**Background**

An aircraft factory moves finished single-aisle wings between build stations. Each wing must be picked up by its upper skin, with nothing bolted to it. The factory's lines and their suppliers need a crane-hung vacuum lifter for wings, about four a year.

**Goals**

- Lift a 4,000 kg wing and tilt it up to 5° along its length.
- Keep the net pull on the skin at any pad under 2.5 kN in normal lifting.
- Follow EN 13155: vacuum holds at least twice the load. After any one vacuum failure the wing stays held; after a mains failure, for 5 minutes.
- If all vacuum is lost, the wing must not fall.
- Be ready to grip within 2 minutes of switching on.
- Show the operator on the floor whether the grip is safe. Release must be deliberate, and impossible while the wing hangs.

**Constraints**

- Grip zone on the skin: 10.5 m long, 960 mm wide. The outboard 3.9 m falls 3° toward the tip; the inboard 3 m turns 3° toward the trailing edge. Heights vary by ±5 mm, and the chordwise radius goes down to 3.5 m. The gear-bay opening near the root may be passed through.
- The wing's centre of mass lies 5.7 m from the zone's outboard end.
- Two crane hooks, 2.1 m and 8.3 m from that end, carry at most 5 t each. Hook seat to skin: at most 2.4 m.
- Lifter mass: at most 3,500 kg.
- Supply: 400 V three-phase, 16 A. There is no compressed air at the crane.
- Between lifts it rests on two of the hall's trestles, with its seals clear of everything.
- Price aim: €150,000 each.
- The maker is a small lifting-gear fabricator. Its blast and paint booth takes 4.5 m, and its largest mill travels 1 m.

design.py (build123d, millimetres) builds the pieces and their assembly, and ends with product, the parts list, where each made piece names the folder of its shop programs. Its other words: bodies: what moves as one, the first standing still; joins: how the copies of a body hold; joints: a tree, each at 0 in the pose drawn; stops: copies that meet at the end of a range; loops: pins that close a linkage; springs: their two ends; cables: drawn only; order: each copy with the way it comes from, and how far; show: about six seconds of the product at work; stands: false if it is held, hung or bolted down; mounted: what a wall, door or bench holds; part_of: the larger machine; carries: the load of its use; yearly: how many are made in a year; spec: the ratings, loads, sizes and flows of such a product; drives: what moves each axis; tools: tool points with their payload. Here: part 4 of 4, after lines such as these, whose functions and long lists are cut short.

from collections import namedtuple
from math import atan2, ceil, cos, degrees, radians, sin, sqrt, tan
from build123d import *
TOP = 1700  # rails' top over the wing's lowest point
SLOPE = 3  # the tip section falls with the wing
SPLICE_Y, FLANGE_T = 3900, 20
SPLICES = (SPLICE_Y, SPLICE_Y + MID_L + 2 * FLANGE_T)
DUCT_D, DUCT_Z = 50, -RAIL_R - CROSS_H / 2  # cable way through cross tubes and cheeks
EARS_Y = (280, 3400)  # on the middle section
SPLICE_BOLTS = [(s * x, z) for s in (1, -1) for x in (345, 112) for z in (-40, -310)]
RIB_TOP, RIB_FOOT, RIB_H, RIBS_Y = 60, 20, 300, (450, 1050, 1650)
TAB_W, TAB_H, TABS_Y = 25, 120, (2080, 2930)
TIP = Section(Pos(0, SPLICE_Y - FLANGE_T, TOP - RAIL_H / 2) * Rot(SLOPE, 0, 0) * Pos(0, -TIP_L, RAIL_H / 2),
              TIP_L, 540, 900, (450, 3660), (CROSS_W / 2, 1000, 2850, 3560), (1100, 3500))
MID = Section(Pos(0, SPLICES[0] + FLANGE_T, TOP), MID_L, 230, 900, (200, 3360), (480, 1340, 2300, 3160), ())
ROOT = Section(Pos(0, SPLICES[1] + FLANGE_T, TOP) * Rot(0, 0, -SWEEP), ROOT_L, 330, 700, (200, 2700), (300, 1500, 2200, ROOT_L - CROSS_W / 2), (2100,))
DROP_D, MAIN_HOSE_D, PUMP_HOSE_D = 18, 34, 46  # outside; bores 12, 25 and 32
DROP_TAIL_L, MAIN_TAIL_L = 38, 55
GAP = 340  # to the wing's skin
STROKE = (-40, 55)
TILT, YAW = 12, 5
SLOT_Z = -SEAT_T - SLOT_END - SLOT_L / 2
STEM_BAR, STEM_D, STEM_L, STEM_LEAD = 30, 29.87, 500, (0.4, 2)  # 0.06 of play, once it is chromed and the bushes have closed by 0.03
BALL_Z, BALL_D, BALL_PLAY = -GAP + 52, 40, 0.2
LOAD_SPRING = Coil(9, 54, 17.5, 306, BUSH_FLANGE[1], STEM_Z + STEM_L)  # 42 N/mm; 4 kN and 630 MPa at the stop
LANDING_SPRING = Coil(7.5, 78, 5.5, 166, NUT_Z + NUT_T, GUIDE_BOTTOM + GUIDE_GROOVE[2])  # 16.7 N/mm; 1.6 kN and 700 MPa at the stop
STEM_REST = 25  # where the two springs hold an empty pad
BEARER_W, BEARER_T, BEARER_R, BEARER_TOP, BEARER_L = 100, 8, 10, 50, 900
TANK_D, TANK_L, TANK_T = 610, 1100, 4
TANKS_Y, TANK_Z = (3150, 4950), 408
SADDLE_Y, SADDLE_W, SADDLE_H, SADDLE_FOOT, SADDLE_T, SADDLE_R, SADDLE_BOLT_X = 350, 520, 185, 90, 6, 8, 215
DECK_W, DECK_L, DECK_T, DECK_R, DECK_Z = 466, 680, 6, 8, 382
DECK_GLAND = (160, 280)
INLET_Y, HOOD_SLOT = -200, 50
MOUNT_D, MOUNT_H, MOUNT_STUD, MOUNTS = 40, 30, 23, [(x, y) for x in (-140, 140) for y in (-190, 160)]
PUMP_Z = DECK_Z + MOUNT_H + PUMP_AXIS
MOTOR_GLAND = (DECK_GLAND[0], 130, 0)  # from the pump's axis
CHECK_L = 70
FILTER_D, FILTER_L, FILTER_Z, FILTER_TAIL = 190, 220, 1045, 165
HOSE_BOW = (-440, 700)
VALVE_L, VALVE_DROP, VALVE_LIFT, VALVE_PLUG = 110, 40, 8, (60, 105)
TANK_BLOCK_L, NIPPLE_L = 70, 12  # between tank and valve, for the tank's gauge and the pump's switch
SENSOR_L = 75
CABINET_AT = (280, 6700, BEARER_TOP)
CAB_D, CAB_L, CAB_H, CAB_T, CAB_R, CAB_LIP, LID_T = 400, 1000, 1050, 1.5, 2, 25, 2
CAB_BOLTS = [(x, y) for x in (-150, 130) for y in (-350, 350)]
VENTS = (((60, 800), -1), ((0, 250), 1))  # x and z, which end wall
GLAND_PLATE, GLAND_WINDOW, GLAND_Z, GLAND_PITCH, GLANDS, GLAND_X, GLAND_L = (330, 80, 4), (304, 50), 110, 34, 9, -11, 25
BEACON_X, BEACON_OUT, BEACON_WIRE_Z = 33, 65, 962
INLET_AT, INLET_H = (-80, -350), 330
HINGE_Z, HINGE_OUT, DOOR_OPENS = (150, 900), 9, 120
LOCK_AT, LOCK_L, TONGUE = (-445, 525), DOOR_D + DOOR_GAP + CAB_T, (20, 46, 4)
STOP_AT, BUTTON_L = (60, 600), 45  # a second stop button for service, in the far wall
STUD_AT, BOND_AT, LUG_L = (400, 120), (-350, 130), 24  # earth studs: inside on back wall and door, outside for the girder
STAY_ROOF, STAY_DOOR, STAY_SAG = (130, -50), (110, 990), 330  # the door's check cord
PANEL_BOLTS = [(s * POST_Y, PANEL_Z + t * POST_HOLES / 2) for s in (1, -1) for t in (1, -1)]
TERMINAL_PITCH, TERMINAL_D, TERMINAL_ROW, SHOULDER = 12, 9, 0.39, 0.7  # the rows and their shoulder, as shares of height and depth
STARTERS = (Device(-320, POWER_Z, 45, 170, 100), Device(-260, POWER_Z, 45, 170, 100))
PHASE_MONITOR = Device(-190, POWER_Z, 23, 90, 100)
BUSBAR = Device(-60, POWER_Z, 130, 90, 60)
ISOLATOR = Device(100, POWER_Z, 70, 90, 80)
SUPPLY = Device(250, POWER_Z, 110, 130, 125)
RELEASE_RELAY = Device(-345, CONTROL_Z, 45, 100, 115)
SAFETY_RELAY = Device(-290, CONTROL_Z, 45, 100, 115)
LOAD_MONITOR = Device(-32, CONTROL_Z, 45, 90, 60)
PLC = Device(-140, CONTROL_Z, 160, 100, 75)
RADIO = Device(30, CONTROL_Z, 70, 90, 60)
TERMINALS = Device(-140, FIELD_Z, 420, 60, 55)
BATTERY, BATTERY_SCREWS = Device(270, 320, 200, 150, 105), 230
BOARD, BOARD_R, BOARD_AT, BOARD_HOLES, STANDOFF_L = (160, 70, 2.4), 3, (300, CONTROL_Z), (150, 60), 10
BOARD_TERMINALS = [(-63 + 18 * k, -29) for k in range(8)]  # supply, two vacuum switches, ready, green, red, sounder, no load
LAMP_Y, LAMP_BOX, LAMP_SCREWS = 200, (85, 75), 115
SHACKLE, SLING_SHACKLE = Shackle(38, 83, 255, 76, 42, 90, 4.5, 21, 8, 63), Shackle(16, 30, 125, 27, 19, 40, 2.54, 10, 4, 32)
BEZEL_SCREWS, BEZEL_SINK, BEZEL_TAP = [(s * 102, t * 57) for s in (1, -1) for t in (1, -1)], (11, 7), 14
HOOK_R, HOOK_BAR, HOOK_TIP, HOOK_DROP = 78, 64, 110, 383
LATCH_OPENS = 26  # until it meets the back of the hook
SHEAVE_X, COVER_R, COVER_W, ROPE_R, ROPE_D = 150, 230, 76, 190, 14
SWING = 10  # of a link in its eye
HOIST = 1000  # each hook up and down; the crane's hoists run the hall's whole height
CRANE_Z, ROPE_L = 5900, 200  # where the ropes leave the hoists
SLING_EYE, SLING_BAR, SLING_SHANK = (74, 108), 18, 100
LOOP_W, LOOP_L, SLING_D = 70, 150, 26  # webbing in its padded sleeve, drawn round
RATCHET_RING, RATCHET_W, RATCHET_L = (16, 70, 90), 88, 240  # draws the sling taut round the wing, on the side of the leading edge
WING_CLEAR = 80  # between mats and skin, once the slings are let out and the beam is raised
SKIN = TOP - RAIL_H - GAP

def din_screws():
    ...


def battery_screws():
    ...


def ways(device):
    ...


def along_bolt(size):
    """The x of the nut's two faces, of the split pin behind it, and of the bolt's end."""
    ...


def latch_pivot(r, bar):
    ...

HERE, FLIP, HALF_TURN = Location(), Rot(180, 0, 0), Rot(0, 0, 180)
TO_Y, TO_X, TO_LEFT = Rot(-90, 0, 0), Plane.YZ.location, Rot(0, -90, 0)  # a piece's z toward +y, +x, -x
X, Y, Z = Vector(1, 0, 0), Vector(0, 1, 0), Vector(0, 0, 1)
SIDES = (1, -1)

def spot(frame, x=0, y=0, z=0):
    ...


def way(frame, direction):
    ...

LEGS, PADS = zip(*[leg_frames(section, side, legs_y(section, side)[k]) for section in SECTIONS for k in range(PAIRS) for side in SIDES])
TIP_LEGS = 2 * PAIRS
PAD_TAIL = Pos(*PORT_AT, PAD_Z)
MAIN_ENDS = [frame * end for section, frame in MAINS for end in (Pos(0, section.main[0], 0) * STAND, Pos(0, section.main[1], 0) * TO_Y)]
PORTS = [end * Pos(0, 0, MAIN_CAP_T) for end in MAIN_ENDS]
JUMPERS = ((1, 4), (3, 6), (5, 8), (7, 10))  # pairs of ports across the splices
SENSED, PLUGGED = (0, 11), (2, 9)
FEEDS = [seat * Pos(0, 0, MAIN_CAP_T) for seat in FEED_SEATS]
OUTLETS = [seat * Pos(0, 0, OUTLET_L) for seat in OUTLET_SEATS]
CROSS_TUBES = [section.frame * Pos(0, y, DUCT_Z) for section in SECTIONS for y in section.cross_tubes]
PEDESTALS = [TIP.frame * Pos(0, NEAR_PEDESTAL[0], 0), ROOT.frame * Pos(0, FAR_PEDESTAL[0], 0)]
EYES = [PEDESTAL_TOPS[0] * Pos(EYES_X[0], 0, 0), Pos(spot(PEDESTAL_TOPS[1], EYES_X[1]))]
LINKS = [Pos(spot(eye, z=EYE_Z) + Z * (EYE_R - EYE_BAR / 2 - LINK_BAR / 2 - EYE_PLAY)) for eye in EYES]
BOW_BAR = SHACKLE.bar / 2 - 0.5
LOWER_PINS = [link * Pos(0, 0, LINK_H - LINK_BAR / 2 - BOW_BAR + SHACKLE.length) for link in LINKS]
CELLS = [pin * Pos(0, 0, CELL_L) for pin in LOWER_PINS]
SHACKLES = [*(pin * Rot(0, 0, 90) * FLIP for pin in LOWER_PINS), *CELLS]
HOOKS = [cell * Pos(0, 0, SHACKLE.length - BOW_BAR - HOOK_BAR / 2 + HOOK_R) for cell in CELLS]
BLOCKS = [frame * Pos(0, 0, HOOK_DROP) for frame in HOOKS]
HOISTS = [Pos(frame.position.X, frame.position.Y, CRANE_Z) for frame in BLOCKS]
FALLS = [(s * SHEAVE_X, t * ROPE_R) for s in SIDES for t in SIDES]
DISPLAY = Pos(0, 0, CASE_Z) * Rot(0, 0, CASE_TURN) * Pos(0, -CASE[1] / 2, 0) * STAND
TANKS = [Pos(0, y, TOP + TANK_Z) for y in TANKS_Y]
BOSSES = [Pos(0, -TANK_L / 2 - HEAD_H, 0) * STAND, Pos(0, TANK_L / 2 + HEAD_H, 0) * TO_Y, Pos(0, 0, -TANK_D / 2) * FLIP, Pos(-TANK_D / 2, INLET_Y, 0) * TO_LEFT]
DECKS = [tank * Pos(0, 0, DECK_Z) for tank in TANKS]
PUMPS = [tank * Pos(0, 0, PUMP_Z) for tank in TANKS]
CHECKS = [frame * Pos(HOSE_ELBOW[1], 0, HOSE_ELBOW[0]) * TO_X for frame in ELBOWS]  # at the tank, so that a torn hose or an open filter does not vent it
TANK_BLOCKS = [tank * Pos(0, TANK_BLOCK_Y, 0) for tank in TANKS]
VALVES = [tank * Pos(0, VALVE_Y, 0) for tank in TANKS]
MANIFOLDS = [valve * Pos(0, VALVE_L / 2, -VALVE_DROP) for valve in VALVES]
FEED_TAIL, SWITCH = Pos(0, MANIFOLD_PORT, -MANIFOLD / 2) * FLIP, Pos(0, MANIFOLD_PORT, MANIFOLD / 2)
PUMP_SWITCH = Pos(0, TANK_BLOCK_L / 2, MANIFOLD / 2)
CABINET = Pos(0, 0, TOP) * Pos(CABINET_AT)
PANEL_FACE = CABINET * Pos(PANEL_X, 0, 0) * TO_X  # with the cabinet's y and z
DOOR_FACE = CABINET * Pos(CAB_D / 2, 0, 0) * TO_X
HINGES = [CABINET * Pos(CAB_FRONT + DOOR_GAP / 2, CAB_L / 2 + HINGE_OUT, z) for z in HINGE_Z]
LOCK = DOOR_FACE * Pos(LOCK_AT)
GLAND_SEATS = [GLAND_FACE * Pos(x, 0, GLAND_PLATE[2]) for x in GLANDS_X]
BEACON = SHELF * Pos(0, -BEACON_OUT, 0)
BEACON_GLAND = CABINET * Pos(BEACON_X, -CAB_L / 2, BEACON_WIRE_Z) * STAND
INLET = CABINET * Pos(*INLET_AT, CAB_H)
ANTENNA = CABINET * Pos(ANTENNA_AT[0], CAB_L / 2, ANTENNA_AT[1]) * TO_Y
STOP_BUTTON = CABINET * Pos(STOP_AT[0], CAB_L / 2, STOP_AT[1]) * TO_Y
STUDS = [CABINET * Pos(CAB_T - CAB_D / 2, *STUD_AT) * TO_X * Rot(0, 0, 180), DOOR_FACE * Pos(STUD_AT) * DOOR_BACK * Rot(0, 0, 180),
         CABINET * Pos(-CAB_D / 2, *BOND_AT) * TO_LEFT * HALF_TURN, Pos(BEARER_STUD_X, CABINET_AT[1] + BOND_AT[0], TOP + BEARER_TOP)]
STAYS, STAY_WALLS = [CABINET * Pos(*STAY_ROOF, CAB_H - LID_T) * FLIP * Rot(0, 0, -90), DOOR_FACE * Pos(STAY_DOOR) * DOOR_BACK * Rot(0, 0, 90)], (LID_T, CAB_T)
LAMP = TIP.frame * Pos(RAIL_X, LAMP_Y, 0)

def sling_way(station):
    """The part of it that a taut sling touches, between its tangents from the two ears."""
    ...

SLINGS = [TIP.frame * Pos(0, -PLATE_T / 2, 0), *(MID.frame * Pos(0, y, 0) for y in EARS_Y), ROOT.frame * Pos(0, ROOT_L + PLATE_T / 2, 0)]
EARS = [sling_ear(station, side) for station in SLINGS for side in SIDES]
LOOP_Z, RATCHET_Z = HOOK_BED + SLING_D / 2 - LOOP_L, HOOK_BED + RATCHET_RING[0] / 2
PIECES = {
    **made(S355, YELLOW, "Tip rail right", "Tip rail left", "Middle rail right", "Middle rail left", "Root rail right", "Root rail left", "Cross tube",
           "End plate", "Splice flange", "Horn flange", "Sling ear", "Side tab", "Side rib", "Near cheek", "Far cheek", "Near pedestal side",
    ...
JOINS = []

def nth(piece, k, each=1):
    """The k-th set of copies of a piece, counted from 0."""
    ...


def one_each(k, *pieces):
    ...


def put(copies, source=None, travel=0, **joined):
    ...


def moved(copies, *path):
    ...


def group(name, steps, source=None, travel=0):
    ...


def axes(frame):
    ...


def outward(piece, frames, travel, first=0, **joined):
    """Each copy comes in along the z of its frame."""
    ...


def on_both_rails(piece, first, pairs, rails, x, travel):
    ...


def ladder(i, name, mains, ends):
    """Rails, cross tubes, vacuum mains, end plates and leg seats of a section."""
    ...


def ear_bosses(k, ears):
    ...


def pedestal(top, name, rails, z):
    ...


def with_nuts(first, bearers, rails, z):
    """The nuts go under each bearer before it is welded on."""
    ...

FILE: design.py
def tip_section():
    steps, rails, x, z = ladder(0, "Tip", nth("Tip main", 0, 2), ["End plate-1", "Splice flange-1"])
    return steps + [*pedestal("Pedestal top-1", "Near", rails, z), *ear_bosses(0, ["End plate-1"] * 2), *on_both_rails("Side tab", 0, len(TABS_Y), rails, x, 50),
                    *on_both_rails("Handle", 0, len(TIP.handles), rails, x, 80), *with_nuts(0, ["Tall bearer-1", "Low bearer-1"], rails, z)]


def middle_section():
    steps, rails, x, z = ladder(1, "Middle", ["Feed main A-1", "Feed main B-1"], ["Horn flange-1", "Splice flange-2"])
    feeds = [put(nth("Main cap", len(MAIN_ENDS) + k), z, 30, weld=[tube]) for k, tube in enumerate(["Feed main A-1", "Feed main B-1"])]
    return steps + [*feeds, *on_both_rails("Sling ear", 0, len(EARS_Y), rails, x, 80),
                    *ear_bosses(1, nth("Sling ear", 0, 2)), *ear_bosses(2, nth("Sling ear", 1, 2)),
                    *with_nuts(2, nth("Level bearer", 0, 2) + nth("Cabinet bearer", 0, 2), rails, z)]


def root_section():
    steps, rails, x, z = ladder(2, "Root", nth("Root main", 0, 2), ["Splice flange-3", "End plate-2"])
    return steps + [*pedestal("Far pedestal top-1", "Far", rails, z), *ear_bosses(3, ["End plate-2"] * 2), *on_both_rails("Side rib", 0, len(RIBS_Y), rails, x, 80),
                    *on_both_rails("Handle", 2 * len(TIP.handles), len(ROOT.handles), rails, x, 80)]


def girder():
    bolts = 2 * len(SPLICE_BOLTS)
    return [*group("middle section", middle_section()), *group("tip section", tip_section(), -Y, 100), *group("root section", root_section(), Y, 100),
            put(nth("Splice pin", 0, 2), -Y, 50, press=["Splice flange-1", "Horn flange-1"]), put(nth("Splice pin", 1, 2), -Y, 50, press=["Splice flange-2", "Splice flange-3"]),
            *[put(nth("Duct sleeve", k), -Y if SPLICES[0] < frame.position.Y < SPLICES[1] else way(frame, Y), 150, glue=nth("Cross tube", k + 1))
              for k, frame in enumerate(CROSS_TUBES[1:-1])],
            *[put(nth("Pedestal sleeve", k), way(PEDESTALS[k], Y), 230, glue=nth(f"{name} cheek", 0, 2)) for k, name in enumerate(("Near", "Far"))],
            put(nth("Splice bolt", 0, bolts), -Y, 80), put(nth("Splice washer", 0, bolts), Y, 40), put(nth("Splice nut", 0, bolts), Y, 40),
            *outward("Main tail", [PORTS[k] for pair in JUMPERS for k in pair] + FEEDS, 20), *outward("Transducer", [PORTS[k] for k in SENSED], 20),
            *outward("Main plug", [PORTS[k] for k in PLUGGED], 20), *outward("Drop tail", OUTLETS, 20)]


def leg(k):
    """The stud is screwed into the stem before any spring is there. A bench press holds the block down while the load spring is capped."""
    (_, y, z), up = axes(LEGS[k]), way(PADS[k], Z)
    block, stem, plate, stud = one_each(k, "Guide block", "Stem", "Pad plate", "Ball stud")
    upper, lower = nth("Bush", k, 2)
    guide = [put([block]), put([upper], z, 40, press=[block]), put([lower], -z, 40, press=[block])]
    plunger = [put([stud]), put(nth("Ball socket", k), up, 110), put(nth("Spring nut", k), z, 60), put([stem], z, 40), put(nth("Ball pin", k), -y, 60, press=[stud]),
               put(nth("Landing spring", k), z, STEM_L + 20), *group(f"guide {k + 1}", guide, z, STEM_L), put(nth("Stop pin", k), y, 110, press=[stem]),
               put(nth("Load spring", k), z, 270), put(nth("Spring cap", k), z, 20), put(nth("Cap bolt", k), z, 50)]
    pad = [put([plate]), put(nth("Pad seal", k), -up, 30, press=[plate]), put(nth("Pad mat", k), -up, 30, glue=[plate]), put(nth("Pad tail", k), up, 20)]
    return [*group(f"plunger {k + 1}", plunger, -z, 330), put(nth("Guide bolt", k, 4), -z, 160), put(nth("Thrust cup", k), -up, 30),
            *group(f"pad {k + 1}", pad, -up, 40), put(nth("Socket screw", k, 4), -up, 60)]

def tank_set(k):
    shell, deck, hood, back = one_each(k, "Tank shell", "Pump deck", "Hood", "Hood back")
    heads, bosses, screws = nth("Tank head", k, 2), nth("Tank boss", k, len(BOSSES)), nth("Hood screw", k, 4)
    vessel = [put([shell]), *[put([head], s * Y, 50, weld=[shell]) for head, s in zip(heads, (-1, 1))],
              *[put([boss], way(seat, Z), 20, weld=[wall]) for boss, seat, wall in zip(bosses, BOSSES, [*heads, shell, shell])],
              put(nth("Saddle", k, 2), -Z, 200, weld=[shell]), put([deck], Z, 200, weld=[shell]), put(nth("Hood front", k), Z, 20, weld=[deck])]
    pump = [put(one_each(k, "Pump casing", "Pump motor", "Motor stator", "Pump rotor")), put(nth("Exhaust elbow", k), X, 20), put(nth("Silencer", k), -Z, 20),
            put(nth("Relief valve", k), -X, 20)]
    cover = [put([hood]), *group(f"hood back {k + 1}", [put([back]), put(nth("Fan duct", k), -Y, 20, weld=[back])], Y, 100),
             *[put([grip], s * X, 40, snap=[hood]) for grip, s in zip(nth("Hood grip", k, 2), SIDES)]]
    JOINS.append([back, hood, "weld"])
    front, drain = nth("Tank plug", k, 2)
    return group(f"power pack {k + 1}", [
        *group(f"tank {k + 1}", vessel), put([front], -Y, 20), put([drain], -Z, 20),
        put(nth("Hose elbow", k), -X, 20), put(nth("Check valve", k), Z, 20), put(nth("Pump tail", k), Z, 20),
        put(nth("Gland", GLANDS + 1 + k), Z, 20), put(nth("Rubber mount", k, len(MOUNTS)), Z, 30), put(nth("Mount nut", k, len(MOUNTS)), -Z, 25),
        *group(f"pump {k + 1}", pump, Z, 520), put(nth("Pump screw", k, len(MOUNTS)), Z, 25), put(nth("Inlet filter", k), Z, 20),
        put(nth("Tank nipple", k), Y, 20), put(nth("Tank manifold", k), Y, 20), put(one_each(k, "Valve body", "Valve poppet"), Y, 20), put(nth("Manifold", k), Y, 20),
        put(nth("Feed tail", k), -Z, 20), put(one_each(k, "Pump switch", "Vacuum switch"), Z, 20), put(one_each(k, "Tank gauge", "Gauge"), X, 20),
        *group(f"hood {k + 1}", cover, Y, DECK_L + 20), put(screws[:2], X, 20), put(screws[2:], -X, 20)], Z, 300) + [
        put(nth("Saddle washer", k, 4), Z, 20), put(nth("Saddle bolt", k, 4), Z, 35)]


DOOR_FRAME = nth("Door upright", 0, 2) + nth("Door crossbar", 0, 2)


def cabinet():
    body, floor, door, rails = ["Cabinet body-1"], ["Cabinet floor-1"], ["Door-1"], ["Long DIN rail-1", *nth("Short DIN rail", 0, 2)]
    # The studs are pressed into the bare sheets before anything is welded, and are masked for the coat
    roof = [put(["Cabinet roof-1"]), put(["Stay stud-1"], Z, 30, press=["Cabinet roof-1"])]
    JOINS.append(["Cabinet roof-1", *body, "weld"])
    shell = [put(body), put(["Earth stud-1"], -X, 30, press=body), put(["Earth stud-3"], X, 30, press=body), put(nth("Panel post", 0, 2), X, 30, weld=body),
             put(floor, -Z, 40, weld=body), *group("roof", roof, Z, 40), put(["Gland plate-1", "Beacon shelf-1"], -Y, 30, weld=body),
             put(nth("Hinge pin half", 0, 2), Y, 30, weld=body), *[put(nth("Rivet nut", k, 2), X, 20, crimp=nth("Panel post", k)) for k in (0, 1)]]
    panel = [put(["Mounting panel-1"]), put(nth("Clinch nut", 0, len(din_screws() + battery_screws())), -X, 10, press=["Mounting panel-1"]),
             put(rails + ["Battery-1"], X, 20), put(nth("Panel screw", 0, len(din_screws() + battery_screws())), X, 20),
             put([*nth("Motor starter", 0, 2), *one_each(0, "Phase monitor", "Mains terminals", "Isolator", "Power supply")], X, 20, snap=rails[:1]),
             put(one_each(0, "Release relay", "Safety relay", "PLC", "Load monitor", "Radio receiver"), X, 20, snap=rails[1:2]), put(["Field terminals-1"], X, 20, snap=rails[2:]),
             put(nth("Board standoff", 0, 4), X, 20), put(["Alarm board-1"], X, 20), put(nth("Board screw", 0, 4), X, 20)]
    front = [put(door), put(["Earth stud-2", "Stay stud-2"], X, 30, press=door),
             put(DOOR_FRAME[:2], -X, 30, weld=door), put(DOOR_FRAME[2:], -X, 30, weld=door), put(nth("Hinge socket half", 0, 2), Y, 30, weld=door),
             put(["Door gasket-1"], -X, 40, glue=DOOR_FRAME),
             put(["Earth lug-2", "Stay eye-2"], -X, 30), put(["Earth nut-2", "Stay nut-2"], -X, 30),
             put(["Isolator handle-1"], X, 60), put(["Shaft coupling-1"], -X, 60),
             put(["Lock housing-1", "Lock knob-1"], X, 40), put(["Panel nut-1"], -X, 30)]
    return [*group("cabinet shell", shell, Z, 100), *[moved(nth(piece, 0, len(CAB_BOLTS)), Z * 50, X * 400) for piece in ("Cabinet washer", "Cabinet bolt")],
            put(["Earth lug-1"], X, 30), put(["Earth nut-1"], X, 30),
            put(["Earth lug-3"], -X, 30), put(["Earth nut-3"], -X, 30), put(["Earth lug-4"], Z, 30), put(["Earth nut-4"], Z, 30),
            put(["Stay eye-1"], -Z, 30), put(["Stay nut-1"], -Z, 30),
            *group("panel", panel, X, 400), put(nth("Panel bolt", 0, len(PANEL_BOLTS)), X, 30), put(nth("Gland", 0, GLANDS + 1), -Y, 20),
            moved(["Gland nut-1"], Y * 40, X * 250), put(["Antenna-1", "Stop button-1"], Y, 60), put(["Panel nut-2", "Panel nut-4"], -Y, 60),
            put(["Beacon base-1", "Green lamp-1"], Z, 20), put(["Panel nut-3"], -Z, 20),
            put(["Supply inlet-1", "Supply connector-1"], Z, 20), moved(["Inlet nut-1"], Z * -40, X * 350),
            *hung_door(front),
            *[moved([copy], X * -100, Z * (VENTS[0][0][1] - LOCK_AT[1]), Y * -150) for copy in one_each(0, "Lock tongue", "Lock washer", "Lock screw")],
            *[step for k, (_, end) in enumerate(VENTS) for step in (put(nth("Filter vent", k), end * Y, 20), put(nth("Vent screw", k, 4), end * Y, 30))]]


def hung_door(steps):
    """It is dropped onto its pins while it stands open."""
    built, hung = group("door", steps)
    return [built, {**hung, "turn": {"at": HINGES[0].position, "axis": Z, "angle": 90}, "path": [Z * 35, X * 200]}]


def hook_block(k):
    return one_each(k, "Crane hook", "Hook crosshead") + [copy for piece in ("Sheave cover", "Sheave", "Axle cap") for copy in nth(piece, k, 2)]


def shackle_bolt(name, k):
    return one_each(k, f"{name} pin", f"{name} nut", f"{name} split pin")


def bolted(name, k, frame, size):
    """A shackle is shut by its bolt, then the nut, then the split pin."""
    (x, y, _), (pin, nut, cotter) = axes(frame), shackle_bolt(name, k)
    seat, *_, end = along_bolt(size)
    return [put([pin], x, size.bar - seat - end), put([nut], -x, size.bar + seat - end), put([cotter], y, size.bar + size.split_length)]


def pendant(k):
    lower, upper = k, k + 2
    over_the_point = Z * (HOOK_R - BOW_BAR - HOOK_BAR / 2), (0, -25, 45), (0, -17, 65), (0, -8, 40), Y * -200
    # Link and shackle, and shackle and hook, hang loose in each other; the swing and the eye take all their motion
    JOINS.extend([[*one_each(k, "Oval link", "Shackle bow"), "linked"], [*nth("Shackle bow", upper), *nth("Crane hook", k), "rests"]])
    hooked = {**moved(nth("Shackle bow", upper), *over_the_point), "aside": {f"Hook latch-{k + 1}": (150, 0, -120)}}
    bow_centre = spot(LOWER_PINS[k], z=SHACKLE.bow - SHACKLE.length)
    return [put(one_each(k, "Swivel eye", "Oval link"), way(EYES[k], Z), 50),
            {"put": nth("Shackle bow", lower), "turn": {"at": bow_centre, "axis": X, "angle": -90}, "path": [Z * -46, Y * -260]},
            put(one_each(k, "Load cell", "Indicator case", "Indicator bezel", "Indicator display"), Z, 150), *bolted("Shackle", lower, SHACKLES[lower], SHACKLE),
            put(nth("Bezel screw", k, len(BEZEL_SCREWS)), way(DISPLAY, Z), 40),
            *group(f"hook {k + 1}", [put(hook_block(k) + nth("Hook latch", k)), hooked], Z, 150), *bolted("Shackle", upper, SHACKLES[upper], SHACKLE)]


def sling_hook(k):
    return [*one_each(k, "Sling hook", "Sling latch"), *nth("Sling ratchet" if k % 2 else "Sling loop", k // 2)]


def sling_tackle(k):
    """The hook's eye goes in through the shackle's jaw, and round to its crown."""
    (x, y, z), size = axes(EARS[k]), SLING_SHACKLE
    JOINS.append([*one_each(k, "Sling hook", "Sling shackle"), "linked"])
    off_centre, play = size.bow - (size.bar - 1 + SLING_BAR) / 2, (size.jaw - SLING_BAR) / 2 - 0.2
    threaded = {"put": sling_hook(k), "turn": {"at": spot(EARS[k], z=size.bow - size.length), "axis": y, "angle": 90},
                "path": [x * (off_centre + play), z * (size.length + size.ear)]}
    return [*group(f"tackle {k + 1}", [put(nth("Sling shackle", k)), threaded], -z, 80), *bolted("Sling", k, EARS[k] * FLIP, size)]


ORDER = [*girder(), *[step for k in range(len(LEGS)) for step in leg(k)], *tank_set(0), *tank_set(1), *cabinet(),
         put(["Sounder-1", "Red lamp-1"], way(LAMP, Z), 30), put(nth("Lamp screw", 0, 2), way(LAMP, Z), 30),
         *pendant(0), *pendant(1), put(nth("Hoist rope", 0, 2 * len(FALLS)), Z, 50),
         *[step for k in range(len(EARS)) for step in sling_tackle(k)], put(["Wing-1"], -Z, 200)]

# ---- What moves

ENDS = "near", "far"
MOVING = {"crane": nth("Hoist rope", 0, 2 * len(FALLS))}
for k, end in enumerate(ENDS):
    MOVING[f"{end} block"] = hook_block(k) + nth("Shackle bow", k + 2) + shackle_bolt("Shackle", k + 2)
    MOVING[f"{end} latch"] = nth("Hook latch", k)
    MOVING[f"{end} pendant"] = one_each(k, "Load cell", "Indicator case", "Indicator bezel", "Indicator display", "Shackle bow", "Oval link")
    MOVING[f"{end} pendant"] += shackle_bolt("Shackle", k) + nth("Bezel screw", k, len(BEZEL_SCREWS))
    MOVING[f"rotor {k + 1}"], MOVING[f"poppet {k + 1}"] = nth("Pump rotor", k), nth("Valve poppet", k)
for k in range(len(LEGS)):
    MOVING[f"stem {k + 1}"] = one_each(k, "Stem", "Stop pin", "Spring cap", "Cap bolt", "Spring nut", "Ball stud", "Ball pin")
    MOVING[f"pad {k + 1}"] = one_each(k, "Ball socket", "Thrust cup", "Pad plate", "Pad seal", "Pad mat", "Pad tail") + nth("Socket screw", k, 4)
MOVING["door"] = [*one_each(0, "Door", "Door gasket", "Lock housing", "Panel nut", "Isolator handle", "Shaft coupling"),
                  *nth("Hinge socket half", 0, 2), *DOOR_FRAME,
                  *one_each(1, "Earth stud", "Earth lug", "Earth nut", "Stay stud", "Stay eye", "Stay nut")]
MOVING["lock"] = one_each(0, "Lock knob", "Lock tongue", "Lock washer", "Lock screw")
MOVING["wing"] = ["Wing-1"]


def copies_in(steps):
    return [copy for step in steps for copy in (copies_in(step["steps"]) if "group" in step else step["put"]) if copy[0] != "@"]


BODIES = {**MOVING, "beam": [copy for copy in copies_in(ORDER) if not any(copy in body for body in MOVING.values())]}


def joint(name, kind, on, moves, at, axis, span=None, **more):
    return {"name": name, "type": kind, "on": on, "moves": moves, "at": at, "axis": axis, **({"range": span} if span else {}), **more}


SWINGS, TILTS = (-SWING, SWING), (-TILT, TILT)
LEG_NUMBERS = range(1, len(LEGS) + 1)
AT_REST = {f"stem {n}": STEM_REST for n in LEG_NUMBERS}
LEANS = [(SLOPE - TILT, SLOPE + TILT) if n <= TIP_LEGS else TILTS for n in LEG_NUMBERS]  # the tip's pads already lean with the skin
KINEMATICS = [
    # The hoists' motors, gears and brakes, and bridge and trolley, belong to the crane and are left out
    *[joint(f"{end} hoist", "cord", "crane", f"{end} block", spot(frame, *FALLS[1]), -Z, (-HOIST, HOIST)) for end, frame in zip(ENDS, HOISTS)],
    # Each latch has its spring in its fork
    *[joint(f"{end} latch", "hinge", f"{end} block", f"{end} latch", spot(HOOKS[k], 0, *latch_pivot(HOOK_R, HOOK_BAR)), X, (0, LATCH_OPENS),
            holds_by=one_each(k, "Crane hook", "Hook latch")) for k, end in enumerate(ENDS)],
    joint("near swing", "hinge", "near block", "near pendant", CELLS[0].position, X, SWINGS, holds_by="load"),
    joint("near eye", "ball", "near pendant", "beam", LINKS[0].position, Z, SWINGS, holds_by="load"),
    joint("far eye", "ball", "beam", "far pendant", LINKS[1].position, Z, SWINGS, holds_by="load"),
    joint("wing", "slide", "beam", "wing", (0, SPLICE_Y, SKIN), -Z, (-STEM_REST, WING_CLEAR), comes_out=True, holds_by=["Pad seal-1", "Wing-1"], after=AT_REST),
    *[joint(f"stem {n}", "slide", "beam", f"stem {n}", spot(frame, z=SLOT_Z), Z, STROKE, holds_by="load", after={"wing": WING_CLEAR})
      for n, frame in zip(LEG_NUMBERS, LEGS)],
    *[joint(f"pad {n}", "ball", f"stem {n}", f"pad {n}", spot(frame, z=BALL_Z), Z, {"tilt": TILTS, "lean": lean, "turn": (-YAW, YAW)},
            holds_by="load", after={"wing": WING_CLEAR})
      for n, frame, lean in zip(LEG_NUMBERS, LEGS, LEANS)],
    *[joint(f"pump {k + 1}", "hinge", "beam", f"rotor {k + 1}", frame.position, Y) for k, frame in enumerate(PUMPS)],
    *[joint(f"release {k + 1}", "slide", "beam", f"poppet {k + 1}", frame.position, Z, (0, VALVE_LIFT)) for k, frame in enumerate(VALVES)],
    joint("door", "hinge", "beam", "door", HINGES[0].position, Z, (0, DOOR_OPENS), holds_by="hand", after={"lock": 90}),
    joint("lock", "hinge", "door", "lock", LOCK.position, X, (0, 90), holds_by=["Lock housing-1", "Lock knob-1"])]
SPRINGS = [{"copy": f"{name}-{n}", "from": [lower, spot(frame, z=spring.foot)], "to": [upper, spot(frame, z=spring.head)]}
           for n, frame in zip(LEG_NUMBERS, LEGS)
           for name, spring, lower, upper in (("Load spring", LOAD_SPRING, "beam", f"stem {n}"), ("Landing spring", LANDING_SPRING, f"stem {n}", "beam"))]

# ---- Ropes, slings, hoses and cables. The ties and clips that hold them along their way are left out


def run(d, finish, *corners):
    """Straight runs, bent at each corner to four diameters where there is room. A corner is a point on the beam, or (body, point)."""
    bodies, points = zip(*[corner if isinstance(corner, tuple) else ("beam", corner) for corner in corners])
    legs = [b - a for a, b in zip(points, points[1:])]
    room = [leg_.length * (0.95 if k in (0, len(legs) - 1) else 0.48) for k, leg_ in enumerate(legs)]
    through = [[bodies[0], points[0], legs[0].normalized()]]
    for k, (a, b) in enumerate(zip(legs, legs[1:])):
        back = min(max(4 * d * tan(radians(a.get_angle(b)) / 2), d), room[k], room[k + 1])
        through += [[bodies[k + 1], points[k + 1] + s * back * leg_.normalized(), leg_.normalized()] for s, leg_ in ((-1, a), (1, b))]
    return {"d": d, "finish": finish, "through": through + [[bodies[-1], points[-1], legs[-1].normalized()]]}


def hose(d, finish, start, end, *between, ends=("beam", "beam")):
    """From the tip of one fitting into that of another, each given by a frame whose z points out of it."""
    return {"d": d, "finish": finish, "through": [[ends[0], start.position, way(start, Z)], *between, [ends[1], end.position, -way(end, Z)]]}


def rope(k, x):
    block, frame = f"{ENDS[k]} block", BLOCKS[k]
    down, up = (["crane", spot(HOISTS[k], x, s * ROPE_R), s * Z] for s in (-1, 1))
    turn = [[block, spot(frame, x, -ROPE_R * cos(a), -ROPE_R * sin(a)), (0, sin(a), -cos(a))] for a in map(radians, range(0, 181, 45))]
    return {"d": ROPE_D, "finish": "blackened steel", "through": [down, *turn, up]}


def sling(station, right, left):
    """Ratcheted taut, so that the wing cannot fall: with all vacuum lost at once, no leg of it sees more than 21 kN."""
    first, *on_skin, last = sling_way(station)
    start, end = spot(right, z=LOOP_Z - SLING_D / 2), spot(left, z=RATCHET_Z - RATCHET_L)
    through = [["beam", start, -way(right, Z)], ["wing", first[0], (first[0] - start).normalized()], *[["wing", *point] for point in on_skin],
               ["wing", last[0], (end - last[0]).normalized()], ["beam", end, way(left, Z)]]
    return {"d": SLING_D, "finish": "#d6cbb4 fabric", "through": through}


def drop(k):
    """Hangs in a bow, so that the pad can sink and tilt."""
    outlet, tail = (frame * Pos(0, 0, DROP_TAIL_L) for frame in (OUTLETS[k], PADS[k] * PAD_TAIL))
    bow = (outlet.position + tail.position) / 2 + way(LEGS[k], DROP_BOW)
    return hose(DROP_D, "#8a5a3c plastic", outlet, tail, ["beam", bow, way(LEGS[k], DROP_LEAN).normalized()], ends=("beam", f"pad {k + 1}"))


def pump_hose(tank, check):
    return hose(PUMP_HOSE_D, "#b4bccb plastic", tank * Pos(-FILTER_TAIL, INLET_Y, FILTER_Z) * TO_LEFT, check * Pos(0, 0, CHECK_L) * TIP_OF_TAIL,
                ["beam", spot(tank, HOSE_BOW[0], INLET_Y, HOSE_BOW[1]), -Z])


TIP_OF_TAIL = Pos(0, 0, MAIN_TAIL_L)
DROP_BOW, DROP_LEAN = (-80, -80, 0), (0.4, -0.5, -1)
HOSES = [*map(drop, range(len(LEGS))), *map(pump_hose, TANKS, CHECKS),
         *[hose(MAIN_HOSE_D, "#b4bccb plastic", PORTS[a] * TIP_OF_TAIL, PORTS[b] * TIP_OF_TAIL) for a, b in JUMPERS],
         *[hose(MAIN_HOSE_D, "#b4bccb plastic", manifold * FEED_TAIL * TIP_OF_TAIL, feed * TIP_OF_TAIL) for manifold, feed in zip(MANIFOLDS, FEEDS)]]

POWER, SIGNAL = (8, "black rubber"), (5, "grey plastic")
EARTH = (4, "#7ab52c plastic")


def terminal(device, k, row):
    """The k-th terminal in the upper (1) or lower (-1) row, on the panel."""
    return Vector(device.y + (k - (ways(device) - 1) / 2) * TERMINAL_PITCH, device.z + row * TERMINAL_ROW * device.height, SHOULDER * device.depth - 3)


def on_panel(at, out):
    return spot(PANEL_FACE, at.X, at.Y, out)


def wire(kind, a, b, out):
    """From one terminal to another, at this distance from the panel."""
    return run(*kind, on_panel(a, a.Z), on_panel(a, out), on_panel(b, out), on_panel(b, b.Z))


def field(k, row=-1):
    return terminal(TERMINALS, k, row)


def board_lead(k):
    """Enters its terminal from below."""
    start, out = field(26 + k, 1), 152 + 6 * k
    mouth = Vector(BOARD_AT[0] + BOARD_TERMINALS[k][0], BOARD_AT[1] + BOARD_TERMINALS[k][1] - 3, STANDOFF_L + BOARD[2] + 4)
    under = mouth - Y * 45
    return run(*SIGNAL, on_panel(start, start.Z), on_panel(start, out), on_panel(under, out), on_panel(under, under.Z), on_panel(mouth, mouth.Z))


def to_gland(k, start):
    """From a terminal to the axis of the k-th gland, still inside the cabinet."""
    out = max(spot(GLAND_SEATS[k]).X - spot(PANEL_FACE).X, start.Z + 40)
    return [on_panel(start, start.Z), on_panel(start, out), spot(GLAND_SEATS[k], z=-CAB_L / 2 - start.X - GLAND_PLATE[2])]


def in_duct(section, y, x):
    return spot(section.frame, x, y, DUCT_Z)


def on_top(x, y, z):
    return Vector(x, y, TOP + z)


def from_gland(k, y, *corners):
    return [on_top(spot(GLAND_SEATS[k]).X, y, BEARER_TOP + GLAND_Z), *corners]


def tip_duct(k, start, x, *corners):
    """Down between the rails, and through the cross tubes to the tip."""
    down = CABINET_AT[1] - CAB_L / 2 - 300 + 40 * k
    return run(*SIGNAL, *to_gland(k, start), *from_gland(k, down), on_top(x, down - 80, DUCT_Z), in_duct(MID, 0, x), *corners)


def along_bearers(k):
    """Beside the far tank's saddles, toward the near tank."""
    x = SADDLE_W / 2 + 16 * (k - 2)
    return from_gland(k, TANKS_Y[1] + 1100, on_top(x, TANKS_Y[1] + 900, BEARER_TOP + 30)), x


def valve_lead(n, k, start, *corners):
    if n:
        return run(*SIGNAL, *to_gland(k, start), *from_gland(k, corners[0].Y, *corners))
    lead, x = along_bearers(k)
    return run(*SIGNAL, *to_gland(k, start), *lead, on_top(x, corners[0].Y, BEARER_TOP + 30), *corners)


def solenoid_lead(n, k):
    plug = spot(VALVES[n], VALVE_PLUG[0], 0, VALVE_PLUG[1])
    return valve_lead(n, k, field(2 * k), plug + Vector(100, 60, 0), plug + X * 50, plug)


def switch_lead(n, k):
    top = spot(MANIFOLDS[n] * SWITCH, z=SENSOR_L)
    return valve_lead(n, k, field(2 * k), top + Vector(140, 60, 50), top + Z * 50, top)


def pump_switch_lead(n):
    """Over the valve to the T-plug on the vacuum switch, whose cable carries it on."""
    start, end = spot(TANK_BLOCKS[n] * PUMP_SWITCH, z=SENSOR_L), spot(MANIFOLDS[n] * SWITCH, z=SENSOR_L)
    over = start + Z * 70
    return run(*SIGNAL, start, over, Vector(end.X, end.Y, over.Z), end)


def motor_lead(n, k):
    gland, behind = spot(DECKS[n], *DECK_GLAND), TANKS_Y[n] + TANK_L / 2 + 130
    lead, x = along_bearers(k)
    lead = from_gland(k, behind) if n else [*lead, on_top(x, behind, BEARER_TOP + 30)]
    under = gland - Z * 60
    return run(*POWER, *to_gland(k, terminal(STARTERS[n], 1, -1)), *lead, Vector(gland.X + 90, behind, under.Z), Vector(gland.X, behind - 250, under.Z), under,
               gland + Z * (PUMP_Z - DECK_Z), spot(PUMPS[n], *MOTOR_GLAND))


def lug(k, out=0):
    return spot(STUDS[k], LUG_L + out, 0, 3)


LAMP_PLUG = spot(LAMP, -LAMP_BOX[0] / 2 - 18, 0, LAMP_BOX[1] / 2)
SENSORS = [PORTS[k] * Pos(0, 0, SENSOR_L) for k in SENSED]
SUPPLY_IN, RADIO_IN, BEACON_OUTPUT = terminal(ISOLATOR, 2, 1), terminal(RADIO, 4, 1), field(0, 1)
STOP_IN = terminal(SAFETY_RELAY, 0, 1)
BATTERY_POLES = Vector(BATTERY.y - 60, BATTERY.z + 40, BATTERY.depth)

# Supply rails
#   400 V 3~ 16 A, from the crane's cable reel: yellow cable > connector > isolator > fused mains terminals with the earth bar.
#   24 V 5 A, from the power supply, backed by the 7 Ah battery: fused field terminals. The load is 2.9 A at most.
#     The isolator's fourth pole cuts the battery, so that a parked lifter is silent and keeps its charge.
# Consumer: driver or input, cable
#   Pump motors 1 and 2, 2.6 A, 14 A at start: a starter each, 4 x 1.5 mm2 through glands 9 and 8.
#   Pump switches 1 and 2, on the tanks: each starts its pump at 70 kPa and stops it at 75, gripping or released. They share the next cables.
#   Vacuum switches 1 and 2, on the pads' side of the valves: the alarm board, glands 5 and 7. No valve lies between them and any pad,
#     so one unsealed pad draws its circuit under 65 kPa within 5 s, and holds it near 25.
#   Transducers at tip and root, 4-20 mA: PLC inputs, glands 2 and 3. The PLC's contact shuts once both have held 65 kPa for 10 s.
#   Green beacon 0.2 A, gland 10: the alarm board, while both vacuum switches and the ready chain are shut. That chain runs through
#     the phase monitor, both starters' trip contacts, the safety relay and the PLC's contact, so loss of power or of a pump warns at once.
#   Red lamp and sounder 0.25 A, gland 1: the alarm board, whenever green is out. The sounder is quiet only while the load monitor finds no load.
#   Load monitor: its contacts shut while both load indicators read no more than the lifter's own weight, and open if their signal is lost.
#   Release valves 1 and 2, 0.5 A, glands 4 and 6: each through two contacts of the release relay, 2 s after both release keys are held
#     and both of the load monitor's contacts are shut. The PLC only watches them. The grip key drops the relay.
#   Radio receiver: the stop button, the grip key and the two release keys are on its hand transmitter, with the operator on the floor
#   Stop buttons on transmitter and cabinet: safety relay, which drops both starters and the release relay. The valves then grip, and the tanks hold the wing.
#   Body, door and girder are earthed, each by a stud of its own; the motors by their cables' fourth core.
WIRES = [
    run(13, "#c9c27a plastic", ("crane", Vector(*tuple(spot(INLET, 90, 0))[:2], CRANE_Z)), spot(INLET, z=INLET_H + 200), spot(INLET, z=INLET_H)),
    run(*POWER, spot(INLET, z=-14), spot(INLET, z=-70), on_panel(Vector(SUPPLY_IN.X, CAB_H - 110), 170), on_panel(SUPPLY_IN, 170), on_panel(SUPPLY_IN, SUPPLY_IN.Z)),
    wire(POWER, terminal(ISOLATOR, 2, -1), terminal(BUSBAR, 8, -1), 110),
    *[wire(POWER, terminal(BUSBAR, k, 1), end, out) for k, end, out in ((0, terminal(PHASE_MONITOR, 0, 1), 120), (2, terminal(STARTERS[1], 1, 1), 135),
                                                                      (4, terminal(STARTERS[0], 1, 1), 150), (9, terminal(SUPPLY, 1, 1), 140))],
    *[wire(SIGNAL, a, b, out) for a, b, out in (
        (terminal(SUPPLY, 4, -1), terminal(ISOLATOR, 4, -1), 140), (terminal(ISOLATOR, 4, 1), BATTERY_POLES, 150), (terminal(SUPPLY, 0, -1), field(34, 1), 130),
        (field(4, 1), terminal(SAFETY_RELAY, 1, -1), 165), (field(14, 1), terminal(PLC, 4, -1), 165), (field(18, 1), terminal(PLC, 8, -1), 165),
        (terminal(SAFETY_RELAY, 0, -1), terminal(STARTERS[0], 0, 1), 110), (terminal(SAFETY_RELAY, 2, -1), terminal(STARTERS[1], 2, 1), 110),
        (terminal(SAFETY_RELAY, 1, 1), terminal(PLC, 2, 1), 115), (terminal(PLC, 10, 1), terminal(RADIO, 1, 1), 90),
        (terminal(RADIO, 2, 1), terminal(SAFETY_RELAY, 2, 1), 135), (terminal(RADIO, 3, 1), terminal(RELEASE_RELAY, 0, 1), 150),
        (terminal(LOAD_MONITOR, 0, 1), terminal(RELEASE_RELAY, 1, 1), 165), (terminal(RELEASE_RELAY, 0, -1), field(1, 1), 180),
        (terminal(RELEASE_RELAY, 2, -1), field(2, 1), 190), (terminal(LOAD_MONITOR, 0, -1), field(22, 1), 175), (terminal(LOAD_MONITOR, 2, -1), terminal(RADIO, 0, -1), 90),
        (terminal(STARTERS[0], 2, -1), field(6, 1), 95), (terminal(STARTERS[1], 2, -1), field(8, 1), 95), (terminal(PHASE_MONITOR, 0, -1), field(12, 1), 110))],
    *map(board_lead, range(len(BOARD_TERMINALS))),
    run(*SIGNAL, spot(ANTENNA, z=-12), spot(ANTENNA, z=-100), on_panel(RADIO_IN, 130), on_panel(RADIO_IN, RADIO_IN.Z)),
    run(*SIGNAL, spot(BEACON, z=-12), spot(BEACON_GLAND, z=BEACON_OUT), spot(BEACON_GLAND, z=-60), on_panel(BEACON_OUTPUT, 190), on_panel(BEACON_OUTPUT, BEACON_OUTPUT.Z)),
    run(*EARTH, lug(0), lug(0, 30), on_panel(Vector(150, STUD_AT[1] + 40), 120), on_panel(terminal(BUSBAR, 4, -1), 150), on_panel(terminal(BUSBAR, 4, -1), terminal(BUSBAR, 4, -1).Z)),
    run(*EARTH, ("door", lug(1)), ("door", lug(1, 30)), ("door", spot(DOOR_FACE, STUD_AT[0] - 90, STUD_AT[1], -60)), spot(CABINET, 0, 280, 50),
        on_panel(terminal(BUSBAR, 1, -1), 220), on_panel(terminal(BUSBAR, 1, -1), terminal(BUSBAR, 1, -1).Z)),
    run(*EARTH, lug(2), Vector(lug(2).X, lug(2).Y, lug(3).Z), lug(3)),
    run(*SIGNAL, spot(STOP_BUTTON, z=-BUTTON_L), spot(STOP_BUTTON, z=-BUTTON_L - 60), on_panel(STOP_IN, 238), on_panel(STOP_IN, STOP_IN.Z)),
    tip_duct(0, field(0), 8, in_duct(TIP, LAMP_Y + 200, 8), LAMP_PLUG - X * 100, LAMP_PLUG),
    tip_duct(1, field(2), -8, in_duct(TIP, TIP.main[0] + 200, -8), in_duct(TIP, TIP.main[0] - 200, -8), spot(SENSORS[0], z=80), spot(SENSORS[0])),
    run(*SIGNAL, *to_gland(2, field(4)), *from_gland(2, CABINET_AT[1] - CAB_L / 2 - 90), on_top(8, CABINET_AT[1] - CAB_L / 2 - 140, 20), on_top(8, CABINET_AT[1] - CAB_L / 2 - 140, DUCT_Z),
        in_duct(ROOT, 0, 8), in_duct(ROOT, ROOT.main[1] + 140, 8), spot(SENSORS[1], z=50), spot(SENSORS[1])),
    pump_switch_lead(0), pump_switch_lead(1), solenoid_lead(0, 3), switch_lead(0, 4), solenoid_lead(1, 5), switch_lead(1, 6), motor_lead(1, 7), motor_lead(0, 8)]
STAY_ENDS = [spot(frame, LUG_L, 0, 3) for frame in STAYS]
STAY = {"d": 3, "finish": "stainless steel", "through": [
    ["beam", STAY_ENDS[0], Y], ["beam", STAY_ENDS[0] + Vector(0, 30, -40), -Z],
    ["beam", Vector(*tuple(sum(STAY_ENDS, Vector()) / 2)[:2], STAY_ENDS[1].Z - STAY_SAG), (0.4, 1, 0)],
    ["door", STAY_ENDS[1] + Vector(-20, 0, -80), Z], ["door", STAY_ENDS[1], Z]]}
CABLES = [*[rope(k, s * SHEAVE_X) for k in (0, 1) for s in SIDES], *map(sling, SLINGS, EARS[::2], EARS[1::2]), *HOSES, *WIRES, STAY]

WORKING_LOAD = 4000  # kg


def hoists(near, far):
    return {"near hoist": -near, "far hoist": -far}


SHOW = [{"move": {"pump 1": 720, "pump 2": 720}, "seconds": 0.4, "steady": True}, {"light": True, "seconds": 0.2},
        {"move": hoists(HOIST, HOIST), "seconds": 1.5}, {"move": hoists(HOIST, HOIST / 2), "seconds": 1}, {"move": hoists(0, 0), "seconds": 1.3},
        {"move": {**hoists(-STEM_REST, -STEM_REST), "wing": -STEM_REST, **AT_REST}, "seconds": 0.4},
        {"move": {"release 1": VALVE_LIFT, "release 2": VALVE_LIFT}, "seconds": 0.2}, {"light": False, "seconds": 0.1},
        {"move": {**hoists(WING_CLEAR, WING_CLEAR), "wing": WING_CLEAR}, "seconds": 0.6},
        {"move": {f"pad {n}.lean": 6 for n in LEG_NUMBERS}, "seconds": 0.4}]


def tank_to_main(k):
    return {"of": "air", "bar": 0.8, "in": spot(MANIFOLDS[k] * FEED_TAIL, z=MAIN_TAIL_L - 3), "out": spot(TANK_BLOCKS[k], y=-NIPPLE_L - 10),
            "open": {f"release {k + 1}": 0}, "shut": {f"release {k + 1}": VALVE_LIFT}, "bore": 12}


product = {
    "name": "Vacuum lifting beam for an airliner wing",
    "yearly": 4,
    "pieces": PIECES,
    "bodies": BODIES,
    "joins": JOINS,
    "joints": KINEMATICS,
    "stops": [*[{"joint": f"stem {n}", "at": at, "between": [f"Stop pin-{n}", f"Guide block-{n}"]} for n in LEG_NUMBERS for at in STROKE],
              # The check cord draws taut 5 degrees sooner, and takes the force off this stop
              {"joint": "door", "at": DOOR_OPENS, "between": ["Door-1", "Hinge pin half-1"]}],
    "loops": [{"between": ["far pendant", "far block"], "at": CELLS[1].position, "axis": X}],
    "springs": SPRINGS,
    "cables": CABLES,
    "order": ORDER,
    "drives": [*[{"joint": f"pump {n}", "by": [f"Motor stator-{n}", f"Pump rotor-{n}"], "rated": 7.4, "peak": 17, "speed": 8520} for n in (1, 2)],
               *[{"joint": f"release {n}", "by": [f"Valve body-{n}", f"Valve poppet-{n}"], "rated": 60, "peak": 90, "speed": 200} for n in (1, 2)]],
    "tools": [{"on": "Middle rail right-1", "at": sum((spot(frame, z=-GAP) for frame in PADS), Vector()) / len(PADS), "payload_kg": WORKING_LOAD}],
    "carries": [{"on": nth("Pad plate", 0, len(LEGS)), "newtons": 9.81 * WORKING_LOAD}],
    "show": SHOW,
    "stands": False,
    "part_of": "overhead crane with two hoists",
    "mounted": MOVING["crane"],
    "spec": {"grams": 2850000,  # an estimate: 2,700 kg for the lifter and 150 kg for the crane's hook blocks
             "volts": 400, "watts": 2900, "flows": [tank_to_main(0), tank_to_main(1)]},
}
